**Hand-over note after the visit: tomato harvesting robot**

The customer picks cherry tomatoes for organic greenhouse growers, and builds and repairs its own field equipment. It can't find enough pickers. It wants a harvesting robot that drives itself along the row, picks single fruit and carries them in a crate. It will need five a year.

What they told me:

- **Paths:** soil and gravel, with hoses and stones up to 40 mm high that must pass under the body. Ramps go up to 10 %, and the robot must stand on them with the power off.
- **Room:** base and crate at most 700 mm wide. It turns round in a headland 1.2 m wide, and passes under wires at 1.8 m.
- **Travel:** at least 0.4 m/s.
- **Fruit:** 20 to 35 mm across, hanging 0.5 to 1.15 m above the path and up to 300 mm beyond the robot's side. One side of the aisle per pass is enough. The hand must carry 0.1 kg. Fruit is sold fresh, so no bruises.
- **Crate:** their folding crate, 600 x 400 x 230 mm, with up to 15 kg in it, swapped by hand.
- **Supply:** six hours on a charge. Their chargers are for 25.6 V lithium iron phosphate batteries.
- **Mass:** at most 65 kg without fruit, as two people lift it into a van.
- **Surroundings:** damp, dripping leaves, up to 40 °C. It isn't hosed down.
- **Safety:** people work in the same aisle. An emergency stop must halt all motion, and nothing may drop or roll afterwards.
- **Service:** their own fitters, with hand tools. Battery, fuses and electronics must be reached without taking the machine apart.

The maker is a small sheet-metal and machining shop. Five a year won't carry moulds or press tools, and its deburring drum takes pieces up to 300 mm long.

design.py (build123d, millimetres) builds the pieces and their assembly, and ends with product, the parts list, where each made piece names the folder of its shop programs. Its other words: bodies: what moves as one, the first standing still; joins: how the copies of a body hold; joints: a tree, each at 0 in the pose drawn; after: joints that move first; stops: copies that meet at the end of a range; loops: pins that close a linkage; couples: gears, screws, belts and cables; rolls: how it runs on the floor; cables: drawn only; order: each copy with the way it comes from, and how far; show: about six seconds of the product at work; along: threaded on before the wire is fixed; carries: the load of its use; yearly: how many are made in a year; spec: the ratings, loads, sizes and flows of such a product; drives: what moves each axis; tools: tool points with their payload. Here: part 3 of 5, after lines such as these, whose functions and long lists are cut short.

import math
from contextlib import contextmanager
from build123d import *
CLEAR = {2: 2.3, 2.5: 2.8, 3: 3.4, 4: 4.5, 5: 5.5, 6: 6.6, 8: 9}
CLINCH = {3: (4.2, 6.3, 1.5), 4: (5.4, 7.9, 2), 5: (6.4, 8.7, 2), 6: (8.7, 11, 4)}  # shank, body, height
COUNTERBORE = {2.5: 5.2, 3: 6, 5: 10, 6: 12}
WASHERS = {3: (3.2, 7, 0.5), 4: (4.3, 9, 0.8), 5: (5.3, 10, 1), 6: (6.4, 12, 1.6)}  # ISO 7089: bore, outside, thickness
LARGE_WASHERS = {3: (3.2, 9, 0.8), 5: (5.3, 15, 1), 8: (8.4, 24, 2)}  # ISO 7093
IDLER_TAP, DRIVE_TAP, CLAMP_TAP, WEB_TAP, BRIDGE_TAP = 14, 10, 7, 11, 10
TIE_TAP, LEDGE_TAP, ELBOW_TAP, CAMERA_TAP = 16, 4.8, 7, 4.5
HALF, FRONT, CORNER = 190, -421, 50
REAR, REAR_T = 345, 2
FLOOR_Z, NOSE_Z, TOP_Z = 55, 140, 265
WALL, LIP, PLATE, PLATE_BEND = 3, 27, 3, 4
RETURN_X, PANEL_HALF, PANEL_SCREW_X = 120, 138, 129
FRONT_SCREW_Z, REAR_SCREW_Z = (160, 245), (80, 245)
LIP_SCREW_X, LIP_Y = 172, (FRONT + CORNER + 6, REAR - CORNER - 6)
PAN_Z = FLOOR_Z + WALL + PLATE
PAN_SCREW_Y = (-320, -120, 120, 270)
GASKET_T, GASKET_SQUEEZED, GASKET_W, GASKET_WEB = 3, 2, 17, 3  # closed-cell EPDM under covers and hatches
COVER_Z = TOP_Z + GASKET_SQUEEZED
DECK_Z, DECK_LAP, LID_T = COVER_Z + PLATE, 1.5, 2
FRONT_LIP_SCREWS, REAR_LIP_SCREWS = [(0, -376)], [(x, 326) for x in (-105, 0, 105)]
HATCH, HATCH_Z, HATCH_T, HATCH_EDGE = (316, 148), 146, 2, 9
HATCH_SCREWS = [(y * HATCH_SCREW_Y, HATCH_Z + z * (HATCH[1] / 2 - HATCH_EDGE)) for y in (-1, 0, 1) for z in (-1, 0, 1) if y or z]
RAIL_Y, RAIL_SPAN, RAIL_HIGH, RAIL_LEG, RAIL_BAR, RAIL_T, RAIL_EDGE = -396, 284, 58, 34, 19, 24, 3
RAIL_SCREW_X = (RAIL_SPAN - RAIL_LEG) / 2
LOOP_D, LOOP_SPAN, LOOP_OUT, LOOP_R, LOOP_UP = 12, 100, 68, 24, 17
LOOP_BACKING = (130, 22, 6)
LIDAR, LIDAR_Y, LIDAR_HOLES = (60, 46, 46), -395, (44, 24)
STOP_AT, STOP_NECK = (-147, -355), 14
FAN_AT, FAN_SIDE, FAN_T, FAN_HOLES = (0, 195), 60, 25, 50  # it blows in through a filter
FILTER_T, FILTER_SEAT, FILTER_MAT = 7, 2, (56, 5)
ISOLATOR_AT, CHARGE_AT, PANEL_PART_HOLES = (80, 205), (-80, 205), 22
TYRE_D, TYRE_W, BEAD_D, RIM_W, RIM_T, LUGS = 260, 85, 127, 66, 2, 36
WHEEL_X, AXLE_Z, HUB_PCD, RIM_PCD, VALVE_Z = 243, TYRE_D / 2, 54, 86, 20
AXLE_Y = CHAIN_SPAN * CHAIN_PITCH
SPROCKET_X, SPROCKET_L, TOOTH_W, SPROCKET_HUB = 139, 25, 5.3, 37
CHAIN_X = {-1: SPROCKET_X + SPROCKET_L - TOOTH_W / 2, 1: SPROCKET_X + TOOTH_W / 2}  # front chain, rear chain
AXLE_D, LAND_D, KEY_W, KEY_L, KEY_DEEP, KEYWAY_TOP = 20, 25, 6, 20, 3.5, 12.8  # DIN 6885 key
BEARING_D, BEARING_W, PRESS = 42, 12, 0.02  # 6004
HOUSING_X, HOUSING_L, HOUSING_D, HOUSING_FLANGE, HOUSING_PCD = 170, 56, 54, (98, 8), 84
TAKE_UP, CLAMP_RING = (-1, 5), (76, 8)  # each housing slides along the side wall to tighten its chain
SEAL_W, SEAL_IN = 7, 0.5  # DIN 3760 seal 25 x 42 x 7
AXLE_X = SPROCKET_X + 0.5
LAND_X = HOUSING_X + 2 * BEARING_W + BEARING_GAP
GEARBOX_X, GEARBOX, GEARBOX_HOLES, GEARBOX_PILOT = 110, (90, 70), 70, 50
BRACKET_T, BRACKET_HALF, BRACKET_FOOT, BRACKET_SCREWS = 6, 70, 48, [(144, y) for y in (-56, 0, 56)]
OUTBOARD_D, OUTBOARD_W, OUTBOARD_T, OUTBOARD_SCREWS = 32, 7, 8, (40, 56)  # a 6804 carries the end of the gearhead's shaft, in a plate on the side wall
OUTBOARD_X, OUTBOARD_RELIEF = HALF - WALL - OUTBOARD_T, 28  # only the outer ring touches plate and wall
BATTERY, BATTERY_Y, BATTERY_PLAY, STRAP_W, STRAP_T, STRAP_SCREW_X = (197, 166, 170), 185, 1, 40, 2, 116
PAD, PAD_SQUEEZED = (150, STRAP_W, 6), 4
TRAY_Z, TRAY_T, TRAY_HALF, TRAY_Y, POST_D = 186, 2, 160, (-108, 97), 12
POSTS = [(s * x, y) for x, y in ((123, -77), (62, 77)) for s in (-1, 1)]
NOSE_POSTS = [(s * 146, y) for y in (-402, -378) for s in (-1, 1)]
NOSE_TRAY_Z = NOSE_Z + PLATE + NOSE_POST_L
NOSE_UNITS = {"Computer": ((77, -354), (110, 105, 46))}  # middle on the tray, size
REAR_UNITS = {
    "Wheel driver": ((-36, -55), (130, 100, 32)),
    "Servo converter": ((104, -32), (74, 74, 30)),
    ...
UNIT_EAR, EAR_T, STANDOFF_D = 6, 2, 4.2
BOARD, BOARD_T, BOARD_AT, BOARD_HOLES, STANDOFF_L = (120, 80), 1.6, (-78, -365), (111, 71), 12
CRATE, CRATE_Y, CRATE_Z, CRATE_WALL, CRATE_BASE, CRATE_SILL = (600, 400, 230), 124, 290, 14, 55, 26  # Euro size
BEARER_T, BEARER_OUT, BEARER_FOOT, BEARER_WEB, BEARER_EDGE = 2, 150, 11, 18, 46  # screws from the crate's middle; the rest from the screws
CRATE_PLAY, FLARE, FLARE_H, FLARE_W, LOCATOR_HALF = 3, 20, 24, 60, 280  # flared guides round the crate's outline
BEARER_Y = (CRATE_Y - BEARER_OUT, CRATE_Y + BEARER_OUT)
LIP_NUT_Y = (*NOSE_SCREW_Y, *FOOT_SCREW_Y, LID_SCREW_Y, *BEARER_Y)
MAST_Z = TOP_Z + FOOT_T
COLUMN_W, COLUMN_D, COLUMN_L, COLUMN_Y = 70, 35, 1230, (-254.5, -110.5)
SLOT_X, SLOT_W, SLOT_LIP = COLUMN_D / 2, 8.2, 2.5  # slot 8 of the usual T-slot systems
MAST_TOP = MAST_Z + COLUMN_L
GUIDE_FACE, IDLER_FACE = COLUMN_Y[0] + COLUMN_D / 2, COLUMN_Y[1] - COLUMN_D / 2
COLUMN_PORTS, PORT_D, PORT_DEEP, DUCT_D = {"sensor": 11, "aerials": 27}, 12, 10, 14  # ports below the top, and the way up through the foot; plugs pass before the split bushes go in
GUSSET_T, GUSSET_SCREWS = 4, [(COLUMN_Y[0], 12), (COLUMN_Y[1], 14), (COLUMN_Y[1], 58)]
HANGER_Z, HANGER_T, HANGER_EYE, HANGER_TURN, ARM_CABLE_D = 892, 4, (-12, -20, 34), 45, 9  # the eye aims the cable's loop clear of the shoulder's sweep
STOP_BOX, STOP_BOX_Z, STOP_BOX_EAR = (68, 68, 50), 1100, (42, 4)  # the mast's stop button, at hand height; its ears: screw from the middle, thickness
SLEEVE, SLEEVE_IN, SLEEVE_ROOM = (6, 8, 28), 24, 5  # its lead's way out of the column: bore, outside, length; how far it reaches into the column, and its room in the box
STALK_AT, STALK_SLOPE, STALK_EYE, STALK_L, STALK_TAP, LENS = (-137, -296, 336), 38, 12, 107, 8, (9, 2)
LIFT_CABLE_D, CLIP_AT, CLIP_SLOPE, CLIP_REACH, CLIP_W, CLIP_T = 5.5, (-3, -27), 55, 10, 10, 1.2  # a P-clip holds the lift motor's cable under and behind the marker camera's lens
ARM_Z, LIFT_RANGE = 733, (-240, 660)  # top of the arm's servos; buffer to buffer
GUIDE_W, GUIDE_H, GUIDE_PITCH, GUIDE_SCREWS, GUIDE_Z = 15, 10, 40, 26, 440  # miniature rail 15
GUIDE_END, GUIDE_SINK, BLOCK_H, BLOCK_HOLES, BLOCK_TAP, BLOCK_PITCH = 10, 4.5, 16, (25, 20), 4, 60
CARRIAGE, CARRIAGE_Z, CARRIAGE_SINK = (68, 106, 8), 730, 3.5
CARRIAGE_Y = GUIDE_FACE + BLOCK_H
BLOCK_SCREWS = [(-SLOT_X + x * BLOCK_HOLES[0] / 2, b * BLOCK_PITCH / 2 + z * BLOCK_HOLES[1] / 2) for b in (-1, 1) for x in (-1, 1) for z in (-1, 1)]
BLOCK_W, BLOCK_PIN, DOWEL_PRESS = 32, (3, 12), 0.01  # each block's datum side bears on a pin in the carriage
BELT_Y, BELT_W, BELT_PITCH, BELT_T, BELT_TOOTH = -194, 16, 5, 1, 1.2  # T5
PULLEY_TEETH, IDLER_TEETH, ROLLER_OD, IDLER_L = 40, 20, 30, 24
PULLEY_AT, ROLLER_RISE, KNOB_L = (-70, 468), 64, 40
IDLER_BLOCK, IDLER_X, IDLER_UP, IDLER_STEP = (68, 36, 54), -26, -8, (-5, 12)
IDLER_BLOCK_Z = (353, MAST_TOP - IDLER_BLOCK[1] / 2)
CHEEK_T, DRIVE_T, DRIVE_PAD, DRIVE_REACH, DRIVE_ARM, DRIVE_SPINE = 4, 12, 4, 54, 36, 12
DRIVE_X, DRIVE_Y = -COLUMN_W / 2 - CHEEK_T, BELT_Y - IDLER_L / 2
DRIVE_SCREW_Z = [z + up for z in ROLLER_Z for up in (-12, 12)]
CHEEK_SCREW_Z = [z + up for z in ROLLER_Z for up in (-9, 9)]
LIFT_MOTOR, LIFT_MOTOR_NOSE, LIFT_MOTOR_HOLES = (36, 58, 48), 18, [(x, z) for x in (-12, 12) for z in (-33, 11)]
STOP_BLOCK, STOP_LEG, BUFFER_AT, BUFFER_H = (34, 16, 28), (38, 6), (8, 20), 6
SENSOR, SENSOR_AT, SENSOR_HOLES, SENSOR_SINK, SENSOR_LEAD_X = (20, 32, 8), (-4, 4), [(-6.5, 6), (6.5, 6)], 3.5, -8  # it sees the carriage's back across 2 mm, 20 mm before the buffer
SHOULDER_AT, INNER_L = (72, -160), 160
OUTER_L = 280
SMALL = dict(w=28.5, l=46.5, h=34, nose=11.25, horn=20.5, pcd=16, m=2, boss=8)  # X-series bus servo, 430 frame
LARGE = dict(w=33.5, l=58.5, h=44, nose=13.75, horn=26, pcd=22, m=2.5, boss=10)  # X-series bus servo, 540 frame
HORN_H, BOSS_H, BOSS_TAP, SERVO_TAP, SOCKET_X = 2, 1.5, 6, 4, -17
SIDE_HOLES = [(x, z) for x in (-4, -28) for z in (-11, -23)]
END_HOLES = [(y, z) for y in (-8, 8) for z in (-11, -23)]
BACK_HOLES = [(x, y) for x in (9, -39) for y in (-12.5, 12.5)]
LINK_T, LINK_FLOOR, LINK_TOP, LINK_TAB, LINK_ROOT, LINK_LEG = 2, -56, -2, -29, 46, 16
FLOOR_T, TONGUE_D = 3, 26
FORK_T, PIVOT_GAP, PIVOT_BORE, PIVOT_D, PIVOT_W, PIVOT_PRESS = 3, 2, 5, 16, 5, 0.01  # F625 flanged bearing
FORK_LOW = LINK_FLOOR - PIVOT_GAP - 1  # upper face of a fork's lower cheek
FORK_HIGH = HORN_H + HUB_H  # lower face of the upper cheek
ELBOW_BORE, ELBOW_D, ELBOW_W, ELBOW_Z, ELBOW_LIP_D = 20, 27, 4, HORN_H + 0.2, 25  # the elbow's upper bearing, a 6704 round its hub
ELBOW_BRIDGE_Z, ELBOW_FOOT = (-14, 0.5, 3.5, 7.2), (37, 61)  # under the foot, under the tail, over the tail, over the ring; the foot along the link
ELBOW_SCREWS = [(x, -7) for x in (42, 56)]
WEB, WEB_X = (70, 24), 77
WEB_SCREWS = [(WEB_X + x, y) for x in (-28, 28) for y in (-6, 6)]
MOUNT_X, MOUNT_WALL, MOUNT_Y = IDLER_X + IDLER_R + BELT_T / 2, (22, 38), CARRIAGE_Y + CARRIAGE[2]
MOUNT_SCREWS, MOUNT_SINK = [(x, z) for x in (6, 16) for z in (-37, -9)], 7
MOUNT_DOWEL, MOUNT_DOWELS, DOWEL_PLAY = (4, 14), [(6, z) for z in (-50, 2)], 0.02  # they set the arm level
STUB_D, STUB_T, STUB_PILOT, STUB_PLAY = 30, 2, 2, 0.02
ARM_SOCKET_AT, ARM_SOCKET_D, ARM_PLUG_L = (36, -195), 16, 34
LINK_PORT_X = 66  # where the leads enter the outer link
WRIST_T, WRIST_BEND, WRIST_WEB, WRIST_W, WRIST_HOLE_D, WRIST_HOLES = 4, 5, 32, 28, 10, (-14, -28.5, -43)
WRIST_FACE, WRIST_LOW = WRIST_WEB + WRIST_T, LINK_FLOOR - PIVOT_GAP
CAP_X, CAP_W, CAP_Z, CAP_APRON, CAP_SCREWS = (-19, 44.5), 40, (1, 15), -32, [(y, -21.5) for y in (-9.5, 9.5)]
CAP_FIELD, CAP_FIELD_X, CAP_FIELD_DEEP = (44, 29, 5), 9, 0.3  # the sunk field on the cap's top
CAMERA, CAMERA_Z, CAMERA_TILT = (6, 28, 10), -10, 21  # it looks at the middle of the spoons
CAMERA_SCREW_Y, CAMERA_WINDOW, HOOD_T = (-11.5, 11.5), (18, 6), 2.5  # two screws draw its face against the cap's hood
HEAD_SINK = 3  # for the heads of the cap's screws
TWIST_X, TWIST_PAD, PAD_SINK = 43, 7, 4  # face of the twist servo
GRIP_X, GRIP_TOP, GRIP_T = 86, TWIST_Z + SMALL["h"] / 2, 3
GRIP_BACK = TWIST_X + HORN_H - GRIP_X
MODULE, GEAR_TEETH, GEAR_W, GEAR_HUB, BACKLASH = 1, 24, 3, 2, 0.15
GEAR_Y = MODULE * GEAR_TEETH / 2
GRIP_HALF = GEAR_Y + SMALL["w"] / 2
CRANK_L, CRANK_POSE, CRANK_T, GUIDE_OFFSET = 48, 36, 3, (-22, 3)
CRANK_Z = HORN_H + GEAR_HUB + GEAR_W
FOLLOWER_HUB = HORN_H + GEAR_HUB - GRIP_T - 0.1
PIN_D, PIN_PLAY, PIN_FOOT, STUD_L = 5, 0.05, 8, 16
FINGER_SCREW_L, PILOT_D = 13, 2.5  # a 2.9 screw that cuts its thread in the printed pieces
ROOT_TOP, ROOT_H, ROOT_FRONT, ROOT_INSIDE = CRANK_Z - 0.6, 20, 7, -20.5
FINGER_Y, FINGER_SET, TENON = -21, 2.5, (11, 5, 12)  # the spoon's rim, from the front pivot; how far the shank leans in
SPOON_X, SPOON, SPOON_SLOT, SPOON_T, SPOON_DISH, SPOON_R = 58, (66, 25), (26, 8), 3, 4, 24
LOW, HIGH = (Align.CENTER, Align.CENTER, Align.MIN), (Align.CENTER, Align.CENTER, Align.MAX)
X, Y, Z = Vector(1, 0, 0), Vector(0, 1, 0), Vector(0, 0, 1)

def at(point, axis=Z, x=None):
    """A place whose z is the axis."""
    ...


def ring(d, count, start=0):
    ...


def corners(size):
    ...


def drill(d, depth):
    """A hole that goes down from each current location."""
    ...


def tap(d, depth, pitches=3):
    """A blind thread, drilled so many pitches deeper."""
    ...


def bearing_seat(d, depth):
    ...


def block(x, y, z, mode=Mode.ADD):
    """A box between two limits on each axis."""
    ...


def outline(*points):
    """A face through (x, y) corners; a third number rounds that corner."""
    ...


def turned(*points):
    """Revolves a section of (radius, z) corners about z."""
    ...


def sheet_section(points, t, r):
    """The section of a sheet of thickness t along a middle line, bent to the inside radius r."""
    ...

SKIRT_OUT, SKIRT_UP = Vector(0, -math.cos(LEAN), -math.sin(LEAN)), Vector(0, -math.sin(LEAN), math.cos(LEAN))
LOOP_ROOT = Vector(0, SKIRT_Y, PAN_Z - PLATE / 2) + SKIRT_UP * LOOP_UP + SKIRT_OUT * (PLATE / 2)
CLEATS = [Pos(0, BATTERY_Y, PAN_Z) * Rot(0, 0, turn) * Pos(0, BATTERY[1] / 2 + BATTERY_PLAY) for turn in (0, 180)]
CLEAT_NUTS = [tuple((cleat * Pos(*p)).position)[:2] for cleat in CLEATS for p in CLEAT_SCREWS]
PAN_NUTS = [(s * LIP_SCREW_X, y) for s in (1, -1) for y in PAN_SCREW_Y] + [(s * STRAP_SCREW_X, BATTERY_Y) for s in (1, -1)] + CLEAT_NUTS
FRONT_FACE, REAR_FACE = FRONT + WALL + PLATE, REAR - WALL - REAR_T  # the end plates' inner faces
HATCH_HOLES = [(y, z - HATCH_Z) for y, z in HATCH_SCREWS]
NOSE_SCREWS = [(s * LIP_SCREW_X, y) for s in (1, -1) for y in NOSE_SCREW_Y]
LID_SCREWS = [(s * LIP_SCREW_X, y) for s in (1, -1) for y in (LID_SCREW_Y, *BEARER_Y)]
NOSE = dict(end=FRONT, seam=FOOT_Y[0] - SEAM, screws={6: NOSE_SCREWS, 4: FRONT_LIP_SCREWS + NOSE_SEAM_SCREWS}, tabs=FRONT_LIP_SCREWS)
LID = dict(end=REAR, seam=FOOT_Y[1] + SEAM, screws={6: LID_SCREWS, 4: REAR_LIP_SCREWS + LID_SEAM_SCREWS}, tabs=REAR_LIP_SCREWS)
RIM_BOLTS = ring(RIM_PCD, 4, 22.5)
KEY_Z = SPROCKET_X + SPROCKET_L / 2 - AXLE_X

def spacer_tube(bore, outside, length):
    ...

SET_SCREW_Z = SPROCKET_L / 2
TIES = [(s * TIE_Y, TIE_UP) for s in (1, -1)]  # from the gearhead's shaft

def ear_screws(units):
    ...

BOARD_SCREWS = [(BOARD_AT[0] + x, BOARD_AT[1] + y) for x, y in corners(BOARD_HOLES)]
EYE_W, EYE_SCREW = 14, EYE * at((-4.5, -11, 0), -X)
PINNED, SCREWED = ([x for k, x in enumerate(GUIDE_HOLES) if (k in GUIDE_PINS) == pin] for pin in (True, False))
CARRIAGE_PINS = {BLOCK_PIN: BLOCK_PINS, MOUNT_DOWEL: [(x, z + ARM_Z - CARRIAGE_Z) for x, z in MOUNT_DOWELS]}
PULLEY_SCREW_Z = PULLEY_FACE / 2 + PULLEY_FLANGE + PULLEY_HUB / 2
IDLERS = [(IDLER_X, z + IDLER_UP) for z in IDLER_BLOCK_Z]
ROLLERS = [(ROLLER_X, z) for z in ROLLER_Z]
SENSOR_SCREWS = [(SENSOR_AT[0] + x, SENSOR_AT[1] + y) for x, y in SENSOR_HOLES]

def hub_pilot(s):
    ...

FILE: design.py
def make_elbow_bridge():
    """It holds the elbow's upper bearing over the servo, from a foot between the link's sides; its z points down. It is tightened last, with the arm propped, so that the horn gives torque only."""
    (foot, under, tail, top), (start, end) = [-z for z in ELBOW_BRIDGE_Z], ELBOW_FOOT
    with BuildPart() as bridge:
        with BuildSketch(Plane.XY.offset(tail)) as plan:
            add(outline((0, -LINK_HALF), (end, -LINK_HALF, 2), (end, LINK_HALF, 2), (0, LINK_HALF)))
            Circle(LINK_HALF + LINK_T)
            fillet([v for v in plan.vertices() if 0 < v.X < LINK_HALF and v.Y], 8)
        extrude(amount=under - tail)
        with Locations((0, 0, top)):
            Cylinder(LINK_HALF + LINK_T, tail - top, align=LOW)
        extrude(Pos(0, 0, under) * outline((start, -LINK_HALF, 2), (end, -LINK_HALF, 2), (end, LINK_HALF, 2), (start, LINK_HALF, 2)), amount=foot - under)
        with Locations((0, 0, under)):
            bearing_seat(ELBOW_D - PIVOT_PRESS, under + ELBOW_Z + ELBOW_W)
            drill(ELBOW_LIP_D, under - top)
        with Locations(*[at((x, s * LINK_HALF, -z), Y * s) for x, z in ELBOW_SCREWS for s in (1, -1)]):
            tap(3, ELBOW_TAP)
    return bridge.part


def make_arm_socket():
    r = ARM_SOCKET_D / 2
    with BuildPart() as socket:
        turned((0, -ARM_PLUG_L), (6.5, -ARM_PLUG_L), (9.25, 8 - ARM_PLUG_L), (9.25, -4), (r, -4), (r, 12), (r - 1, 12), (r - 1, 15), (0, 15))
        extrude(outline(*ring(22, 6)), amount=-4)
    return socket.part


def inner_outline():
    big, small = LARGE["horn"] / 2 + 4, SMALL["w"] / 2
    side = Vector(0, 1).rotate(Axis.Z, -math.degrees(math.asin((big - small) / INNER_L)))
    a, b = side * big, X * INNER_L + side * small
    with BuildSketch() as cheek:  # what both cheeks of the inner link share
        with BuildLine():
            Line(a, b)
            ThreePointArc(b, (INNER_L + small, 0), (b.X, -b.Y))
            Line((b.X, -b.Y), (a.X, -a.Y))
            ThreePointArc((a.X, -a.Y), (-big, 0), a)
        make_face()
        with Locations(*WEB_SCREWS):
            Circle(CLEAR[4] / 2, mode=Mode.SUBTRACT)
        with Locations((WEB_X, 0)):
            SlotOverall(36, 12, mode=Mode.SUBTRACT)
    return cheek.face()


def horn_holes(s, depth, middle=None):
    drill(middle or s["boss"] + 0.2, depth)
    with Locations(*ring(s["pcd"], 8)):
        drill(CLEAR[s["m"]], depth)


def make_inner_upper_cheek():
    with BuildPart() as cheek:
        extrude(inner_outline(), amount=FORK_T, dir=Z)
        for x, s in ((0, LARGE), (INNER_L, SMALL)):
            with Locations((x, 0, FORK_T)):
                horn_holes(s, FORK_T, hub_pilot(s) + STUB_PLAY)
    return cheek.part


def make_inner_lower_cheek():
    with BuildPart() as cheek:
        extrude(inner_outline(), amount=FORK_T, dir=Z)
        with Locations((0, 0, FORK_T), (INNER_L, 0, FORK_T)):
            drill(PIVOT_D - PIVOT_PRESS, FORK_T)
    return cheek.part


def make_inner_web():
    high = FORK_HIGH - FORK_LOW
    with BuildPart() as web:
        with BuildSketch():
            Rectangle(WEB[0], high)
            RectangleRounded(WEB[0] - 28, high - 14, 7, mode=Mode.SUBTRACT)
        extrude(amount=WEB[1] / 2, both=True)
        with Locations(*[at((x - WEB_X, s * high / 2, y), Y * s) for x, y in WEB_SCREWS for s in (1, -1)]):
            tap(4, WEB_TAP)
    return web.part


def ball_row(r, play=0, mid=PIVOT_W / 2, high=1.6):
    """The line of a race with the row of balls, drawn as a ridge."""
    return [(r, mid - 1 - play), (r + high, mid - 1 - play), (r + high, mid + 1 + play), (r, mid + 1 + play)]


def make_pivot_bearing_inner():
    with BuildPart() as inner:
        turned((PIVOT_BORE / 2, 0), (4.2, 0), *ball_row(4.2), (4.2, PIVOT_W), (PIVOT_BORE / 2, PIVOT_W))
    return inner.part


def make_pivot_bearing_outer():
    r, w = PIVOT_D / 2, PIVOT_W
    with BuildPart() as outer:
        turned((4.25, 0.3), (6.7, 0.3), (6.7, 0), (r - 0.3, 0), (r, 0.3), (r, w - 1), (r + 1, w - 1), (r + 1, w), (6.7, w), (6.7, w - 0.3), (4.25, w - 0.3), *ball_row(4.25, 0.05)[::-1])
    return outer.part


def make_elbow_bearing_inner():
    r = ELBOW_BORE / 2
    with BuildPart() as inner:
        turned((r, 0), (r + 1.1, 0), *ball_row(r + 1.1, 0, ELBOW_W / 2, 1.2), (r + 1.1, ELBOW_W), (r, ELBOW_W))
    return inner.part


def make_elbow_bearing_outer():
    seal, r, w = ELBOW_BORE / 2 + 1.15, ELBOW_D / 2, ELBOW_W
    with BuildPart() as outer:
        turned((seal, 0.2), (r - 1, 0.2), (r - 1, 0), (r - 0.2, 0), (r, 0.2), (r, w - 0.2), (r - 0.2, w), (r - 1, w), (r - 1, w - 0.2), (seal, w - 0.2), *ball_row(seal, 0.05, w / 2, 1.2)[::-1])
    return outer.part


def make_pivot_spacer():
    return spacer_tube(5.2, 8, PIVOT_GAP)


LINK_HALF = SMALL["w"] / 2
LINK_SCREWS = [(OUTER_L * k / 5, LINK_FLOOR + 10.5) for k in range(1, 5)]


def make_outer_side():
    """A trussed side of the outer link; a servo sits between the tabs at each end."""
    tab, low = -1, LINK_FLOOR + LINK_T
    end = [(LINK_ROOT, low, 2), (LINK_ROOT - 13, LINK_TAB, 3), (tab, LINK_TAB, 3), (tab, LINK_TOP, 3)]
    bay, top, bottom, strut = (OUTER_L - 2 * 52) / 8, LINK_TOP - 9, LINK_FLOOR + LINK_LEG + 2, 5
    with BuildPart() as side:
        with BuildSketch():
            add(outline(*end, *[(OUTER_L - x, *rest) for x, *rest in end[::-1]]))
            for k in range(7):
                x, base, tip = 52 + (k + 1) * bay, (bottom, top)[k % 2], (top + 2, bottom - 2)[k % 2]
                add(outline((x - bay + strut, base, 2), (x + bay - strut, base, 2), (x, tip, 2)), mode=Mode.SUBTRACT)
            with Locations(*[(x0 + s * x, z) for x0, s in ((0, -1), (OUTER_L, 1)) for x, z in SIDE_HOLES]):
                Circle(CLEAR[2.5] / 2, mode=Mode.SUBTRACT)
            with Locations(*LINK_SCREWS, *ELBOW_SCREWS):
                Circle(CLEAR[3] / 2, mode=Mode.SUBTRACT)
        extrude(amount=LINK_T / 2, both=True)
    return side.part

def make_outer_floor():
    """A shallow channel between the sides; its round-ended tongues carry the pivots under the servos."""
    mid, low, top = LINK_HALF - FLOOR_T / 2, LINK_FLOOR + FLOOR_T / 2, LINK_FLOOR + LINK_LEG
    neck, r, root = LINK_HALF - 2 * FLOOR_T, TONGUE_D / 2, LINK_ROOT - FLOOR_T
    edge = [(0, r), (root - r, r, 10), (root, neck, 3), (OUTER_L - root, neck, 3), (OUTER_L - root + r, r, 10), (OUTER_L, r)]
    with BuildPart() as floor:
        extrude(Plane.YZ.offset(LINK_ROOT) * sheet_section([(-mid, top), (-mid, low), (mid, low), (mid, top)], FLOOR_T, FLOOR_T), amount=OUTER_L - 2 * LINK_ROOT)
        with BuildSketch(Plane.XY.offset(LINK_FLOOR)):
            add(outline(*edge, *[(x, -y, *rest) for x, y, *rest in edge[::-1]]))
            with Locations((0, 0), (OUTER_L, 0)):
                Circle(r)
                Circle(5.2 / 2, mode=Mode.SUBTRACT)
        extrude(amount=FLOOR_T)
        with Locations((LINK_PORT_X, 0, LINK_FLOOR + FLOOR_T)):
            drill(DUCT_D, FLOOR_T)
        with Locations(*[at((x, s * LINK_HALF, z), Y * s) for x, z in LINK_SCREWS for s in (1, -1)]):
            drill(CLINCH[3][0], FLOOR_T)
    return floor.part


# ================================================================ wrist
PAD_SCREWS = [(TWIST_X + z, y) for y, z in END_HOLES]
HAND_CAMERA = Pos(WRIST_FACE + 0.5 + CAMERA[2] / 2 * math.sin(math.radians(CAMERA_TILT)), 0, CAMERA_Z) * Rot(0, CAMERA_TILT, 0)
CAMERA_SCREWS = [HAND_CAMERA * at((CAMERA[0] + HOOD_T, y, 0), X) for y in CAMERA_SCREW_Y]


def make_wrist_bracket():
    top, low, web, r = HORN_H + WRIST_T / 2, WRIST_LOW - WRIST_T / 2, WRIST_WEB + WRIST_T / 2, WRIST_W / 2
    with BuildPart() as bracket:
        extrude(Plane.XZ * sheet_section([(-r, top), (web, top), (web, low), (-r, low)], WRIST_T, WRIST_BEND), amount=r, both=True)
        with BuildSketch():
            with Locations((web, 0)):
                SlotCenterToCenter(2 * web, WRIST_W)
        extrude(amount=-2 * low, both=True, mode=Mode.INTERSECT)
        with Locations((0, 0, HORN_H + WRIST_T)):
            horn_holes(SMALL, WRIST_T)
        with Locations((0, 0, WRIST_LOW)):
            drill(PIVOT_D - PIVOT_PRESS, WRIST_T)
            with Locations(*PAD_SCREWS[1::2]):
                drill(CLEAR[2.5], WRIST_T)
        with Locations(*[at((WRIST_FACE, 0, z), X) for z in WRIST_HOLES]):
            drill(WRIST_HOLE_D, WRIST_T)
        with Locations(*[at((WRIST_FACE, y, z), X) for y, z in CAP_SCREWS]):
            drill(2.5, WRIST_T)
    return bracket.part


def make_wrist_cap():
    (back, front), (low, top), half, face = CAP_X, CAP_Z, CAP_W / 2, WRIST_FACE
    with BuildPart() as cap:
        extrude(Pos(0, 0, CAP_APRON) * outline((back, -half, 10), (front, -half, 4), (front, half, 4), (back, half, 10)), amount=top - CAP_APRON)
        fillet(cap.edges().group_by(Axis.Z)[-1], 3.5)
        with BuildSketch(Plane.XY.offset(top)):
            with Locations((CAP_FIELD_X, 0)):
                RectangleRounded(*CAP_FIELD)
        extrude(amount=-CAP_FIELD_DEEP, mode=Mode.SUBTRACT)
        extrude(Plane.XZ * outline((back - 1, low), (WRIST_WEB - 2, low, 3), (WRIST_WEB - 2, CAP_APRON - 1), (back - 1, CAP_APRON - 1)), amount=CAP_W, both=True, mode=Mode.SUBTRACT)
        with Locations(HAND_CAMERA):
            Box(CAMERA[0] + HOOD_T, CAMERA[1] + 4, CAMERA[2] + 4, align=(Align.MIN, Align.CENTER, Align.CENTER))  # the camera's hood
        room = WRIST_W / 2 + 0.3
        extrude(Pos(0, 0, CAP_APRON) * outline((-room - 1, -room, 7), (face, -room), (face, room), (-room - 1, room, 7)), amount=HORN_H + WRIST_T + 3 - CAP_APRON, mode=Mode.SUBTRACT)
        with Locations(HAND_CAMERA):
            Box(2 * CAMERA[0], CAMERA[1] + 0.4, CAMERA[2] + 0.4, mode=Mode.SUBTRACT)
            Box(4 * CAMERA[0], *CAMERA_WINDOW, mode=Mode.SUBTRACT)
        with Locations(*CAMERA_SCREWS):
            drill(CLEAR[2] + 0.1, HOOD_T)
        with Locations(*[at((front, y, z), X) for y, z in CAP_SCREWS]):
            drill(COUNTERBORE[2.5], HEAD_SINK)
            drill(CLEAR[2.5] + 0.1, front - face)
    return cap.part


def make_hand_camera():
    with BuildPart() as camera:
        block((0, CAMERA[0]), (-CAMERA[1] / 2, CAMERA[1] / 2), (-CAMERA[2] / 2, CAMERA[2] / 2))
        with Locations(*[at((CAMERA[0], y, 0), X) for y in (-6, 0, 6)]):
            Cylinder(2.3, 1.5, align=LOW)
        with Locations(*[at((CAMERA[0], y, 0), X) for y in CAMERA_SCREW_Y]):
            drill(2, CAMERA_TAP)
    return camera.part


def make_twist_pad():
    with BuildPart() as pad:
        with BuildSketch():
            with Locations((TWIST_X - SMALL["h"] / 2, 0)):
                RectangleRounded(SMALL["h"] - 2, WRIST_W, 2)
        extrude(amount=TWIST_PAD)
        with Locations(*[(*p, TWIST_PAD) for p in PAD_SCREWS]):
            drill(CLEAR[2.5], TWIST_PAD)
        with Locations(*[(*p, TWIST_PAD) for p in PAD_SCREWS[::2]]):
            drill(COUNTERBORE[2.5], PAD_SINK)
    return pad.part


# ================================================================ gripper
GUIDE_PIVOT = (GUIDE_OFFSET[0], GEAR_Y + GUIDE_OFFSET[1])
STUDS = [GUIDE_PIVOT, (GUIDE_PIVOT[0], -GUIDE_PIVOT[1]), (0, -GEAR_Y)]
GRIP_SCREWS = [hole for hole in SIDE_HOLES if hole != (-4, -23)]


def make_gripper_bracket():
    mid, bottom = GRIP_BACK + GRIP_T / 2, -SMALL["h"]
    side, flat = GRIP_HALF + GRIP_T / 2, GRIP_HALF - GRIP_T
    with BuildPart() as bracket:
        extrude(Pos(0, 0, bottom) * sheet_section([(1, -side), (mid, -side), (mid, side), (1, side)], GRIP_T, GRIP_T), amount=-bottom - 2 * GRIP_T)
        extrude(Plane.XZ * outline((2, -16), (-22, -16, 5), (-22, bottom - 1), (2, bottom - 1)), amount=2 * side, both=True, mode=Mode.SUBTRACT)
        extrude(Plane.XZ * sheet_section([(mid, -3 * GRIP_T), (mid, GRIP_T / 2), (8, GRIP_T / 2)], GRIP_T, GRIP_T), amount=flat - GRIP_T, both=True)
        extrude(Pos(0, 0, -1) * outline((-13, side), (-13, -1, 6), (9, -1), (9, side)), amount=2 * GRIP_T, mode=Mode.SUBTRACT)  # room for the horn
        with Locations(*[(*p, GRIP_T) for p in STUDS]):
            drill(3, GRIP_T)
        with Locations(at((GRIP_BACK + GRIP_T, 0, bottom / 2), X, Y)):
            horn_holes(SMALL, GRIP_T)
        with Locations(*[at((x, GRIP_HALF + GRIP_T, z), Y) for x, z in GRIP_SCREWS]):
            drill(CLEAR[2.5], GRIP_T)
    return bracket.part


def involute_gear():
    """The section of a 20 degree spur gear with a tooth on +x."""
    pitch, angle = MODULE * GEAR_TEETH / 2, math.radians(20)
    base, root, tip = pitch * math.cos(angle), pitch - 1.25 * MODULE, pitch + MODULE
    roll = lambda r: math.tan(a := math.acos(min(base / r, 1))) - a
    half = lambda r: (math.pi * MODULE / 2 - BACKLASH) / 2 / pitch + roll(pitch) - roll(r)
    point = lambda r, a: Vector(r * math.cos(a), r * math.sin(a))
    step, edges = 2 * math.pi / GEAR_TEETH, []
    for k in range(GEAR_TEETH):
        rise, fall = ([point(r, k * step + s * half(r)) for r in (root, base, pitch, tip)] for s in (-1, 1))
        edges += [Edge.make_line(*rise[:2]), Edge.make_three_point_arc(*rise[1:]), Edge.make_three_point_arc(rise[3], point(tip, k * step), fall[3]), Edge.make_three_point_arc(*fall[:0:-1]),
                  Edge.make_line(fall[1], fall[0]), Edge.make_three_point_arc(fall[0], point(root, (k + 0.5) * step), point(root, (k + 1) * step - half(root)))]
    return Face(Wire(edges))


def make_drive_gear():
    with BuildPart() as gear:
        extrude(involute_gear(), amount=GEAR_W, dir=Z)
        Cylinder(SMALL["horn"] / 2, GEAR_HUB, align=HIGH)
        with Locations((0, 0, GEAR_W)):
            horn_holes(SMALL, GEAR_W + GEAR_HUB)
    return gear.part


HALF_TOOTH = 180 / GEAR_TEETH


def make_follower_gear():
    with BuildPart() as gear:
        extrude(involute_gear(), amount=GEAR_W, dir=Z)
        Cylinder(PIN_FOOT / 2 + 1, FOLLOWER_HUB, align=HIGH)
        Hole(PIN_D / 2)
        with Locations(*[(*p, GEAR_W) for p in ring(SMALL["pcd"], 4, -HALF_TOOTH)]):
            drill(2, GEAR_W)
    return gear.part


def curved_link(bow, hub):
    with BuildSketch() as link:
        SlotArc(Edge.make_three_point_arc((0, 0), (CRANK_L / 2, bow), (CRANK_L, 0)), 9)
        Circle(hub)
        with Locations((CRANK_L, 0)):
            Circle(5.5)
        fillet([v for v in link.vertices() if any(abs(math.hypot(v.X - x, v.Y) - r) < 1e-3 for x, r in ((0, hub), (CRANK_L, 5.5))) and 0 < v.X < CRANK_L and abs(v.Y) > 1e-3], 5)
        with Locations((0, 0), (CRANK_L, 0)):
            Circle(PIN_D / 2, mode=Mode.SUBTRACT)
    return link.face()


def make_drive_link():
    with BuildPart() as link:
        extrude(curved_link(-5, 11.5), amount=CRANK_T / 2, both=True)
        with Locations(*ring(SMALL["pcd"], 8)):
            Hole(CLEAR[2] / 2)
    return link.part


def make_guide_link():
    with BuildPart() as link:
        extrude(curved_link(10, 5.5), amount=CRANK_T / 2, both=True)
    return link.part


PIN_SHOULDER, PIN_L = CRANK_Z - GRIP_T - 0.1, CRANK_Z - GRIP_T + CRANK_T + 0.25


def make_link_bush():
    r = (PIN_D - PIN_PLAY) / 2
    with BuildPart() as bush:
        turned((1.6, 0), (PIN_FOOT / 2, 0), (PIN_FOOT / 2, PIN_SHOULDER), (r, PIN_SHOULDER), (r, PIN_L - 0.2), (r - 0.2, PIN_L), (1.6, PIN_L))
    return bush.part


def make_gear_bush():
    return spacer_tube(3.2, PIN_D - PIN_PLAY, PIN_L)


FINGER_Z = ROOT_TOP - 11
TENON_Y = FINGER_SET + 0.5 + TENON[1] / 2  # from the spoon's rim


def root_block(side):
    """Its origin lies on the front pivot."""
    gx, gy = GUIDE_OFFSET
    with BuildPart() as root:
        extrude(Pos(0, 0, ROOT_TOP) * outline((gx - 6.5, gy + 6.5, 6), (gx - 6.5, gy - 6, 6), (-8, ROOT_INSIDE, 4), (ROOT_FRONT, ROOT_INSIDE, 1), (ROOT_FRONT, 6.5, 6)), amount=-ROOT_H)
        chamfer(root.edges().group_by(Axis.Z)[0], 0.6)
        with Locations((0, 0, ROOT_TOP), (gx, gy, ROOT_TOP)):
            drill(PIN_FOOT + 0.2, ROOT_TOP - GRIP_T)
            drill(4, ROOT_TOP - GRIP_T + 6.5)
        with Locations((ROOT_FRONT, FINGER_Y + TENON_Y, FINGER_Z)):
            Box(2 * TENON[0] + 0.6, TENON[1], TENON[2] + 0.3, mode=Mode.SUBTRACT)
        with Locations(at((ROOT_FRONT - TENON[0] / 2, ROOT_INSIDE, FINGER_Z), -Y)):
            drill(3.2, FINGER_Y + TENON_Y - ROOT_INSIDE)
            drill(PILOT_D, FINGER_SCREW_L + 1.5)
        if side < 0:
            mirror(about=Plane.XZ, mode=Mode.REPLACE)
    return root.part


def make_left_root_block():
    return root_block(1)


def make_right_root_block():
    return root_block(-1)


def finger(side):
    """A slotted spoon with scalloped edges, hollow toward -y; its origin lies at the root, in the plane of the rim."""
    half, high = SPOON[0] / 2, SPOON[1] / 2
    axis = Axis((0, SPOON_DISH - SPOON_R, 0), X)

    def spindle(r):
        y, ends = SPOON_DISH - SPOON_R, (SPOON_X - half - 8, SPOON_X + half + 8)
        back = Edge.make_three_point_arc((ends[0], y + r - 5), (SPOON_X, y + r), (ends[1], y + r - 5))
        section = Face(Wire([back, *Wire.make_polygon([(ends[1], y + r - 5), (ends[1], y), (ends[0], y), (ends[0], y + r - 5)], close=False).edges()]))
        return Solid.revolve(section.rotate(axis, 180), 360, axis)

    with BuildPart() as spoon:
        with BuildSketch(Plane.XZ):
            with Locations((SPOON_X, 0)):
                Ellipse(half, high - 1.5)
                for x in (-21, -11.5, -2, 7.5, 17, 25.5):
                    edge = high * math.sqrt(1 - (x / (half + 2)) ** 2) - 3.2
                    with Locations((x, edge), (x, -edge)):
                        Circle(4.6)
                SlotOverall(*SPOON_SLOT, mode=Mode.SUBTRACT)
        extrude(amount=10, both=True)
        add(spindle(SPOON_R + SPOON_T), mode=Mode.INTERSECT)
        neck, outside = SPOON_X - half + 13, 0.5 + TENON[1]
        shank = Solid.extrude(Plane.XZ * outline((0, -11), (3, -11), (7, -6.5, 4), (neck - 12, -6.5), (neck, -6.5), (neck, 6.5), (neck - 12, 7.5), (0, 9)), Y * (outside + FINGER_SET))
        add(shank & Solid.extrude(Pos(0, 0, -12) * outline((0, 0.5 + FINGER_SET), (neck - 13, 0.5), (neck, 0.5), (neck, outside), (0, outside + FINGER_SET)), Z * 24))
        add(spindle(SPOON_R), mode=Mode.SUBTRACT)
        block((0, 2 * SPOON_X), (-10, 0.5), (-2 * high, 2 * high), Mode.SUBTRACT)  # blunts the scallops
        block((-TENON[0], 0), (0.5 + FINGER_SET, outside + FINGER_SET - 0.3), (-TENON[2] / 2, TENON[2] / 2))
        with Locations(at((-TENON[0] / 2, 0, 0), -Y)):
            drill(PILOT_D, outside + FINGER_SET)
        if side < 0:
            mirror(about=Plane.XZ, mode=Mode.REPLACE)
    return spoon.part


def make_left_finger():
    return finger(1)


def make_right_finger():
    return finger(-1)


# ================================================================ putting it together
PLACES, BODIES, JOINS, COUPLES, ORDER = {}, {"frame": []}, [], [], []
BENCHES = [ORDER]
SIDES, ENDS = {"left": 1, "right": -1}, {"front": -1, "rear": 1}
FLIP = Rot(180, 0, 0)


def numbers(vector):
    return [round(v, 4) + 0 for v in Vector(vector)]


def spot(place, *point):
    return (place * Pos(*point)).position


def toward(place, way=Z):
    return spot(place, *way) - place.position


def fit(piece, *places, body="frame"):
    """Sets copies of a piece at their places, and gives their names."""
    first = len(PLACES.setdefault(piece, [])) + 1
    PLACES[piece] += places
    names = [f"{piece}-{first + k}" for k in range(len(places))]
    BODIES.setdefault(body, []).extend(names)
    return names


def put(names, *moves, **more):
    """A step of assembly; the moves lead from the place outward."""
    way = {"path": [numbers(m) for m in moves]} if len(moves) > 1 else {"from": numbers(moves[0].normalized()), "travel": round(moves[0].length, 1)} if moves else {}
    BENCHES[-1].append({"put": names, **way, **more})
    return names


def join(names, other, how):
    JOINS.extend([name, other[0], how] for name in names)
    return names


@contextmanager
def bench(name, *moves):
    """What is built aside, and then goes in as one."""
    BENCHES.append([])
    yield
    steps = BENCHES.pop()
    BENCHES[-1].append({"group": name, "steps": steps})
    put([f"@{name}"], *moves)


def drop(piece, *places, body="frame", travel=20):
    """Copies that go in against their own z."""
    ways = {}
    for name, place in zip(names := fit(piece, *places, body=body), places):
        ways.setdefault(tuple(numbers(toward(place))), []).append(name)
    for way, these in ways.items():
        put(these, Vector(way) * travel)
    return names


def screws(kind, d, length, *places, body="frame"):
    return drop(f"{kind} screw M{d}x{length}", *places, body=body, travel=length + 3)


def clinch(d, sheet, *places, body="frame"):
    return join(drop(f"Clinch nut M{d}", *places, body=body, travel=6), sheet, "press")


def cable_bush(piece, wall, *places, body="frame"):
    return join(drop(piece, *places, body=body), wall, "press")


def lock_nut(d, *places, body="frame"):
    drop(f"Washer M{d}", *places, body=body, travel=16)
    drop(f"Lock nut M{d}", *[place * Pos(0, 0, WASHERS[d][2]) for place in places], body=body, travel=16)


def washered_screws(d, length, *places):
    drop(f"Washer M{d}", *places)
    screws("Cap", d, length, *[place * Pos(0, 0, WASHERS[d][2]) for place in places])


def gasketed(cover, gasket, place, holes):
    """A cover with its gasket, and a spacer at each of its screws, stuck under it."""
    plate, under = put(fit(cover, place)), -toward(place) * 10
    join(put(fit(gasket, place * Pos(0, 0, -GASKET_T)), under), plate, "glue")
    for d, spots in holes.items():
        join(put(fit(f"Cover spacer M{d}", *[place * Pos(*p, -GASKET_SQUEEZED) for p in spots]), under), plate, "glue")


def placed(piece, shape):
    return [place * shape for place in PLACES[piece]]


# ---------------------------------------------------------------- base
def shaft_line(side, y):
    """z points outward along an axle, x up."""
    return at((0, y, AXLE_Z), X * side, Z)


def keyed_sprocket(piece, line, x, hub_out, body, way):
    place = line * Pos(0, 0, x) * (Rot(0, 0, 0) if hub_out else FLIP)
    sprocket = put(fit(piece, place, body=body), way)
    screws("Set", 6, 6, place * at((AXLE_D / 2 - KEY_DEEP + KEY_W + 6, 0, SET_SCREW_Z), X), body=body)
    return sprocket


def wheel_drive(name, side):
    line, out, body, face = shaft_line(side, 0), X * side, f"{name} drive", GEARBOX_X + BRACKET_T
    with bench(body, Z * 150):
        put(fit("Motor bracket", Rot(0, 0, 90 - 90 * side) * Pos(GEARBOX_X, 0, PAN_Z)))
        put(fit("Gearmotor", at((side * GEARBOX_X, 0, AXLE_Z), out, -Y)) + fit("Gearmotor shaft", line * Pos(0, 0, GEARBOX_X), body=body), -out * 90)
        screws("Cap", 6, 16, *[line * Pos(*p, face) for p in corners((GEARBOX_HOLES, GEARBOX_HOLES))])
        sprocket = keyed_sprocket("Double sprocket", line, CHAIN_X[1], True, body, out * 80)
        ties = [line * Pos(up, y) for y, up in TIES]
        drop("Drive tie", *[tie * Pos(0, 0, face) for tie in ties])
        screws("Cap", 6, 20, *[tie * Pos(0, 0, GEARBOX_X) * FLIP for tie in ties])
        with bench(f"{name} outboard bearing", out * 20):
            plate, seat = put(fit("Outboard plate", line * Pos(0, 0, OUTBOARD_X) * Rot(0, 0, -90))), line * Pos(0, 0, HALF - WALL - OUTBOARD_W)
            put(join(fit("Outboard bearing outer", seat), plate, "press") + fit("Outboard bearing inner", seat, body=body), out * 15)
        screws("Button", 6, 20, *[tie * Pos(0, 0, HALF - WALL) for tie in ties])
    screws("Button", 6, 10, *[at((side * x, y, PAN_Z - PLATE), -Z) for x, y in BRACKET_SCREWS])
    return sprocket


def axle_set(body, side, end):
    line, out = shaft_line(side, end * AXLE_Y), X * side
    along = lambda x: line * Pos(0, 0, x)
    with bench(f"{body} bearings", out * 70):
        housing = put(fit("Bearing housing", along(HOUSING_X)))
        for x, way in ((HOUSING_X, -out), (LAND_X - BEARING_W, out)):
            put(join(fit("Axle bearing outer", along(x)), housing, "press") + fit("Axle bearing inner", along(x), body=body), way * 30)
            if x == HOUSING_X:
                put(fit("Bearing spacer", along(x + BEARING_W), body=body), out * 50)
        join(drop("Axle seal", along(HOUSING_X + HOUSING_L - SEAL_W - SEAL_IN)), housing, "press")
    put(fit("Clamp ring", along(HALF - WALL - CLAMP_RING[1])), -out * 30)
    washered_screws(6, 20, *[along(HALF + HOUSING_FLANGE[1]) * Pos(*p) for p in ring(HOUSING_PCD, 4, 45)])
    drop("Axle", along(AXLE_X), body=body, travel=100)
    put(fit("Sprocket spacer", along(SPROCKET_X + SPROCKET_L), body=body), -out * 40)
    drop("Axle key", along(AXLE_X + KEY_Z) * at((AXLE_D / 2 - KEY_DEEP, 0, 0), X, Z), body=body)
    sprocket = keyed_sprocket("Sprocket", line, CHAIN_X[end], end > 0, body, -out * 40)
    drop("Large washer M8", along(SPROCKET_X) * FLIP, body=body)
    screws("Cap", 8, 16, along(SPROCKET_X - LARGE_WASHERS[8][2]) * FLIP, body=body)
    return sprocket


def tub_side(name, side, drive_sprocket):
    out = X * side
    with bench(f"{name} side", out * 120):
        shell = put(fit(f"{name.title()} side", Pos()))
        clinch(6, shell, *[at((side * LIP_SCREW_X, y, TOP_Z - WALL), -Z) for y in LIP_NUT_Y])
        clinch(4, shell, *[at((side * (HALF - WALL), y, z), -out) for y, z in HATCH_SCREWS])
        sprockets = {end: axle_set(f"{name} {word} wheel", side, end) for word, end in ENDS.items()}
    screws("Button", 5, 10, *[at((side * LIP_SCREW_X, y, FLOOR_Z), -Z) for y in PAN_SCREW_Y])
    drop("Low screw", *[at((side * HALF, y, AXLE_Z + z), out) for y, z in corners(OUTBOARD_SCREWS)])
    for word, end in ENDS.items():
        chain = put(fit("Chain", at((side * CHAIN_X[end], min(0, end * AXLE_Y), AXLE_Z), X, Y)), in_place="opened")
        COUPLES.append({"follows": f"{name} {word} wheel", "drive": f"{name} drive", "between": sprockets[end] + drive_sprocket, "belt": chain[0]})


def wheel(body, side, end):
    middle = shaft_line(side, end * AXLE_Y) * Pos(0, 0, WHEEL_X) * Rot(0, 0, 180)
    bolts = fit("Rim bolt", *[middle * Pos(*p, RIM_T) for p in RIM_BOLTS], body=body)
    put([name for part in ("Tyre", "Rim", "Valve") for name in fit(part, middle, body=body)] + bolts, X * side * 80)
    drop("Wheel bolt", *[middle * Pos(*p, RIM_T) for p in ring(HUB_PCD, 4, 45)], body=body, travel=60)


def end_plates():
    front, rear = at((0, FRONT_FACE, 0), -Y, X), at((0, REAR_FACE, 0), Y, -X)
    for name, place, t, heights, tabs in (("Front plate", front, PLATE, FRONT_SCREW_Z, FRONT_LIP_SCREWS), ("Rear plate", rear, REAR_T, REAR_SCREW_Z, REAR_LIP_SCREWS)):
        holes = [place * Pos(s * PANEL_SCREW_X, z) for s in (1, -1) for z in heights]
        with bench(name.lower(), Z * 230):
            clinch(4, put(fit(name, place)), *[hole * FLIP for hole in holes], *[at((*p, TOP_Z - t), -Z) for p in tabs])
            if place is rear:
                fan = rear * Pos(*FAN_AT) * FLIP
                drop("Fan", fan)
                for part in ("Filter mat", "Filter frame"):
                    drop(part, rear * Pos(*FAN_AT, t))
                screws("Button", 4, 40, *[fan * Pos(*p, -t - FILTER_SEAT) * FLIP for p in corners((FAN_HOLES, FAN_HOLES))])
                lock_nut(4, *[fan * Pos(*p, FAN_T) for p in corners((FAN_HOLES, FAN_HOLES))])
                for part, (x, z) in (("Isolator", ISOLATOR_AT), ("Charge socket", CHARGE_AT)):
                    put(fit(part, rear * Pos(x, z)), -Y * 30)
                    screws("Button", 4, 8, *[rear * Pos(x, z + s * PANEL_PART_HOLES, t) for s in (1, -1)])
        screws("Button", 4, 10, *[hole * Pos(0, 0, t + WALL) for hole in holes])


def battery():
    drop("Battery stop", *CLEATS)
    screws("Button", 5, 10, *[Pos(*p, PAN_Z + PLATE) for p in CLEAT_NUTS])
    drop("Battery", Pos(0, BATTERY_Y, PAN_Z), travel=220)
    with bench("strap", Z * 220):
        strap = put(fit("Battery strap", Pos(0, BATTERY_Y, PAN_Z)))
        join(put(fit("Battery pad", Pos(0, BATTERY_Y, PAN_Z + BATTERY[2] + PAD_SQUEEZED)), -Z * 200), strap, "glue")
    screws("Button", 5, 10, *[Pos(s * STRAP_SCREW_X, BATTERY_Y, PAN_Z + STRAP_T) for s in (1, -1)])


def mount_units(plate, z, t, units):
    clinch(4, plate, *[at((*p, z), -Z) for p in ear_screws(units)])
    for unit, (middle, _) in units.items():
        drop(unit, Pos(*middle, z + t), travel=60)
    screws("Button", 4, 8, *[Pos(*p, z + t + EAR_T) for p in ear_screws(units)])


def electrics():
    with bench("power tray", Z * 100):
        mount_units(put(fit("Electronics tray", Pos(0, 0, TRAY_Z))), TRAY_Z, TRAY_T, REAR_UNITS)
    screws("Button", 5, 10, *[Pos(*p, TRAY_Z + TRAY_T) for p in POSTS])
    with bench("control tray", Z * 15, Y * 50, Z * 110):  # it passes behind the front plate's lip
        plate = put(fit("Nose tray", Pos(0, 0, NOSE_TRAY_Z)))
        join(drop("Standoff", *[Pos(*p, NOSE_TRAY_Z) for p in BOARD_SCREWS]), plate, "press")
        cable_bush("Sheet bush", plate, Pos(0, LIDAR_Y, NOSE_TRAY_Z + PLATE))
        mount_units(plate, NOSE_TRAY_Z, PLATE, NOSE_UNITS)
        drop("Control board", Pos(*BOARD_AT, NOSE_TRAY_Z + STANDOFF_L), travel=60)
        screws("Cap", 3, 8, *[Pos(*p, NOSE_TRAY_Z + STANDOFF_L + BOARD_T) for p in BOARD_SCREWS])
    screws("Button", 5, 10, *[Pos(*p, NOSE_TRAY_Z + PLATE) for p in NOSE_POSTS])


def base():
    pan = put(fit("Floor pan", Pos()))
    clinch(5, pan, *[Pos(x, y, PAN_Z) if abs(x) == LIP_SCREW_X else at((x, y, PAN_Z - PLATE), -Z) for x, y in PAN_NUTS])
    put(fit("Guard loop", at(LOOP_ROOT, SKIRT_UP, -X)), SKIRT_OUT * 30)
    backing = at(LOOP_ROOT - SKIRT_OUT * PLATE, -SKIRT_OUT, X)
    drop("Loop backing", backing)
    screws("Cap", 6, 20, *[backing * Pos(s * LOOP_SPAN / 2, 0, LOOP_BACKING[2]) for s in (1, -1)])
    cable_bush("Sheet bush", pan, Pos(0, LIDAR_Y, NOSE_Z + PLATE))
    put(fit("Lidar", Pos(0, LIDAR_Y, NOSE_Z)), -Y * 70)
    screws("Cap", 3, 8, *[Pos(x, LIDAR_Y + y, NOSE_Z + PLATE) for x, y in corners(LIDAR_HOLES)])
    drop("Tray post", *[Pos(*p, PAN_Z) for p in POSTS])
    drop("Nose post", *[Pos(*p, NOSE_Z + PLATE) for p in NOSE_POSTS])
    screws("Button", 5, 10, *[at((*p, PAN_Z - PLATE), -Z) for p in POSTS], *[at((*p, NOSE_Z), -Z) for p in NOSE_POSTS])
    for name, side in SIDES.items():
        tub_side(name, side, wheel_drive(name, side))
    end_plates()
    for name, side in SIDES.items():
        for word, end in ENDS.items():
            wheel(f"{name} {word} wheel", side, end)
    battery()
    electrics()


def covers():
    """They go on after the mast, whose leads are plugged in through the two openings, and come off again with mast and wheels in place."""
    with bench("nose cover", Z * 8, -Y * 8, Z * 60):
        gasketed("Nose cover", "Nose gasket", Pos(0, 0, COVER_Z), NOSE["screws"])
        put(fit("Front rail", at((0, RAIL_Y + RAIL_T / 2, DECK_Z), -Y, X)), Z * 20)
        screws("Cap", 6, 16, *[at((s * RAIL_SCREW_X, RAIL_Y, COVER_Z), -Z) for s in (1, -1)])
        put(fit("Stop body", Pos(*STOP_AT, DECK_Z)) + fit("Stop head", Pos(*STOP_AT, DECK_Z)), Z * 30)
        put(fit("Stop nut", Pos(*STOP_AT, COVER_Z)), -Z * 30)
        put(fit("Stop contacts", Pos(*STOP_AT, DECK_Z - STOP_NECK)), -Z * 30)
    with bench("lid", Z * 20):
        gasketed("Battery lid", "Lid gasket", Pos(0, 0, COVER_Z), LID["screws"])
    top = COVER_Z + LID_T
    screws("Button", 4, 10, *[Pos(*p, DECK_Z) for p in NOSE["screws"][4]])
    screws("Button", 4, 8, *[Pos(*p, top) for p in LID["screws"][4]])
    screws("Button", 6, 12, *[Pos(*p, DECK_Z) for p in NOSE_SCREWS], *[Pos(x, y, top) for x, y in LID_SCREWS if y not in BEARER_Y])
    drop("Crate rest", Pos(0, BEARER_Y[0], top) * Rot(0, 0, 180))
    drop("Crate locator", Pos(0, BEARER_Y[1], top))
    screws("Button", 6, 16, *[Pos(x, y, top + BEARER_T) for x, y in LID_SCREWS if y in BEARER_Y])
    for name, side in SIDES.items():  # a hatch slides down behind the tyres
        hatch = at((side * (HALF + GASKET_SQUEEZED), 0, HATCH_Z), X * side, Y)
        with bench(f"{name} hatch", X * side * 2 * DECK_LAP, Z * (TOP_Z - FLOOR_Z)):
            gasketed("Side hatch", "Hatch gasket", hatch, {4: HATCH_HOLES})
        screws("Button", 4, 10, *[hatch * Pos(*p, HATCH_T) for p in HATCH_HOLES])


def crate():
    middle = Pos(0, CRATE_Y, CRATE_Z)
    floor = fit("Crate base", middle)
    walls = fit("Crate side", *[middle * at((0, s * CRATE[1] / 2, 0), Y * s, -X * s) for s in (1, -1)])
    walls += fit("Crate end", *[middle * at((s * CRATE[0] / 2, 0, 0), X * s, Y * s) for s in (1, -1)])
    put(floor + walls, Z * (FLARE_H + 10), Y * 500)
    JOINS.extend([floor[0], bearer, "rests"] for bearer in ("Crate rest-1", "Crate locator-1"))


# ---------------------------------------------------------------- mast
STALK = at(STALK_AT, -Y, -X) * Rot(0, 0, STALK_SLOPE)
CLIP = at(STALK_AT, -Y, X) * Pos(*CLIP_AT) * Rot(0, 0, CLIP_SLOPE - 90)
HANGER = at((0, COLUMN_Y[0] - COLUMN_D / 2, HANGER_Z), -Y, X)

STOPS = [at((SLOT_X, GUIDE_FACE, CARRIAGE_Z + travel - s * (CARRIAGE[1] / 2 + BUFFER_H)), Y, -X * s) for s, travel in zip((1, -1), LIFT_RANGE)]


def slot_nuts(*mouths):
    """Nuts slid down the slots, under these places on the columns' faces."""
    put(fit("Slot nut", *[at(point - way * SLOT_LIP, way, Z) for point, way in mouths]), Z * COLUMN_L)


def slot_screws(mouths, grip, length):
    screws("Cap", 5, length, *[at(point + way * grip, way) for point, way in mouths])


def gusset_mouths(y):
    return [(Vector(s * COLUMN_W / 2, y, MAST_Z + z), X * s) for s in (1, -1) for at_y, z in GUSSET_SCREWS if at_y == y]


def wheel_on_core(piece, body, centre):
    place = at((centre[0], BELT_Y, centre[1]), Y, X)
    return fit(piece, place, body=body) + fit(f"{piece} core", place)


def lift_drive():
    motor, pulley = at((PULLEY_AT[0], DRIVE_Y - DRIVE_PAD, PULLEY_AT[1]), Y, -X), at((PULLEY_AT[0], BELT_Y, PULLEY_AT[1]), Y, -X)
    with bench("lift drive", -X * 60):
        put(fit("Drive plate", at((0, DRIVE_Y, 0), -Y, X)))
        drop("Drive cheek", at((DRIVE_X, 0, 0), X, Y))
        screws("Countersunk", 4, 12, *[at((DRIVE_X + CHEEK_T, DRIVE_Y - DRIVE_T / 2, z), X) for z in DRIVE_SCREW_Z])
        put(fit("Lift motor", motor) + fit("Lift motor shaft", motor, body="lift pulley"), -Y * 60)
        screws("Countersunk", 3, 8, *[motor * Pos(*p, DRIVE_PAD) for p in LIFT_MOTOR_HOLES])
        drop("Lift pulley", pulley, body="lift pulley", travel=40)
        screws("Set", 5, 8, pulley * at((12, 0, PULLEY_SCREW_Z), X), body="lift pulley")
        for word, (x, z) in zip(("lower", "upper"), ROLLERS):
            put(wheel_on_core("Roller", f"{word} roller", (x, z)), Y * 40)
            screws("Cap", 5, 45, at((x, BELT_Y + IDLER_L / 2, z), Y))
            lock_nut(5, at((x, DRIVE_Y - DRIVE_T, z), -Y))
            drop("Tension knob", at((x - 5 / 2 - KNOB_L, DRIVE_Y - DRIVE_T / 2, z), -X), travel=45)


def guide_column():
    rail = at((-SLOT_X, GUIDE_FACE, GUIDE_Z - GUIDE_END), Y, Z)
    stop_mouths = [(spot(stop, 0, -STOP_BLOCK[1] / 2, 0), Y) for stop in STOPS]
    cheek_mouths = [(Vector(-COLUMN_W / 2, COLUMN_Y[0], z), -X) for z in CHEEK_SCREW_Z]
    hanger_mouths = [(spot(HANGER, x, 0, 0), -Y) for x in (-SLOT_X, SLOT_X)]
    stop_box = at((-COLUMN_W / 2, COLUMN_Y[0], STOP_BOX_Z), -X, -Y)
    box_mouths = [(spot(stop_box, 0, s * STOP_BOX_EAR[0], 0), -X) for s in (1, -1)]
    column = put(fit("Guide column", Pos(0, COLUMN_Y[0], MAST_Z)))
    cable_bush("Port bush", column, *[at((0, GUIDE_FACE, MAST_TOP - down), Y) for down in COLUMN_PORTS.values()])
    slot_nuts(*gusset_mouths(COLUMN_Y[0]), *stop_mouths, *cheek_mouths, *hanger_mouths, *box_mouths)
    strip = put(fit("Nut strip", rail * Pos(0, 0, -SLOT_LIP)), Z * COLUMN_L)
    blocks = fit("Guide block", *[at((-SLOT_X, GUIDE_FACE, CARRIAGE_Z + s * BLOCK_PITCH / 2), Y, Z) for s in (1, -1)], body="carriage")
    put(fit("Guide rail", rail) + blocks, Y * 30)
    covered = [x for x in SCREWED if abs(spot(rail, x, 0, 0).Z - CARRIAGE_Z) < BLOCK_PITCH]
    screws("Cap", 3, 12, *[rail * Pos(x, 0, GUIDE_H - GUIDE_SINK) for x in SCREWED if x not in covered])
    put(fit("Cap screw M3x12", *[rail * Pos(x, 0, GUIDE_H - GUIDE_SINK) for x in covered]), Y * 15, aside={name: numbers(Z * 3 * BLOCK_PITCH) for name in blocks})
    join(drop("Rail pin", *[rail * Pos(x, 0, GUIDE_H - GUIDE_SINK) for x in PINNED]), strip, "press")  # before the screws are tightened
    with bench("carriage", Y * 20):
        carriage = put(fit("Carriage", at((0, CARRIAGE_Y, CARRIAGE_Z), Y, -X), body="carriage"))
        for pin, y, way in ((BLOCK_PIN, MOUNT_Y, -Y), (MOUNT_DOWEL, CARRIAGE_Y, Y)):  # flush with the other face
            join(drop("Dowel {}x{}".format(*pin), *[at((x, y, CARRIAGE_Z + z), way) for x, z in CARRIAGE_PINS[pin]], body="carriage"), carriage, "press")
    screws("Cap", 3, 8, *[at((x, MOUNT_Y - CARRIAGE_SINK, CARRIAGE_Z + z), Y) for x, z in BLOCK_SCREWS], body="carriage")
    for word, stop in zip(("lower", "upper"), STOPS):
        with bench(f"{word} stop", Y * 40):
            pad = put(fit("Stop block", stop))
            drop("Limit sensor", stop * Pos(*SENSOR_AT, STOP_LEG[1]))
            screws("Cap", 3, 10, *[stop * Pos(*p, STOP_LEG[1] + SENSOR[2] - SENSOR_SINK) for p in SENSOR_SCREWS])
            join(put(fit("Buffer", stop * at((BUFFER_AT[0], 0, BUFFER_AT[1]), -Y)), toward(stop, Y) * 10), pad, "glue")
    slot_screws(stop_mouths, STOP_BLOCK[2], 35)
    with bench("shoulder", Y * 40):
        servo = Pos(*SHOULDER_AT, ARM_Z)
        put(fit("Shoulder mount", Pos(0, 0, ARM_Z), body="carriage"))
        put(fit("Arm socket", Pos(*ARM_SOCKET_AT, ARM_Z + LINK_FLOOR), body="carriage"), -Z * 30)
        put(fit("Shoulder servo", servo, body="carriage") + fit("Shoulder plugs", servo, body="carriage") + fit("Shoulder horn", INNER, body="inner link"), Z * 60)
        screws("Cap", 2.5, 8, *[servo * at((x, y, LINK_FLOOR + MOUNT_SINK), -Z) for x, y in BACK_HOLES], body="carriage")
    screws("Cap", 4, 45, *[at((x, MOUNT_Y + MOUNT_WALL[1], ARM_Z + z), Y) for x, z in MOUNT_SCREWS], body="carriage")
    lift_drive()
    slot_screws(cheek_mouths, CHEEK_T, 12)
    drop("Cable hanger", HANGER)
    washered_screws(5, 12, *[at(point + way * HANGER_T, way) for point, way in hanger_mouths])
    drop("Hanger screw", HANGER * EYE_SCREW)
    join(drop("Lead sleeve", stop_box * Pos(0, 0, -SLEEVE_IN), travel=40), column, "press")
    put(fit("Stop box", stop_box) + fit("Stop box head", stop_box * Pos(0, 0, STOP_BOX[2])), -X * 30)
    slot_screws(box_mouths, STOP_BOX_EAR[1], 12)


def idler_column():
    mouths = [(Vector(x, IDLER_FACE, z), -Y) for z in IDLER_BLOCK_Z for x in (-SLOT_X, SLOT_X)]
    put(fit("Column", Pos(0, COLUMN_Y[1], MAST_Z) * Rot(0, 0, 180)))
    slot_nuts(*gusset_mouths(COLUMN_Y[1]), *mouths)
    for word, z in zip(("Lower", "Upper"), IDLER_BLOCK_Z):
        drop(f"{word} idler block", at((0, IDLER_FACE, z), -Y, X))
    slot_screws(mouths, IDLER_STEP[1], 20)
    for word, (x, z) in zip(("lower", "upper"), IDLERS):
        put(wheel_on_core("Idler", f"{word} idler", (x, z)), -Y * 40)
        screws("Cap", 5, 35, at((x, BELT_Y - IDLER_L / 2, z), -Y))  # it clamps the idler's fixed core to the block
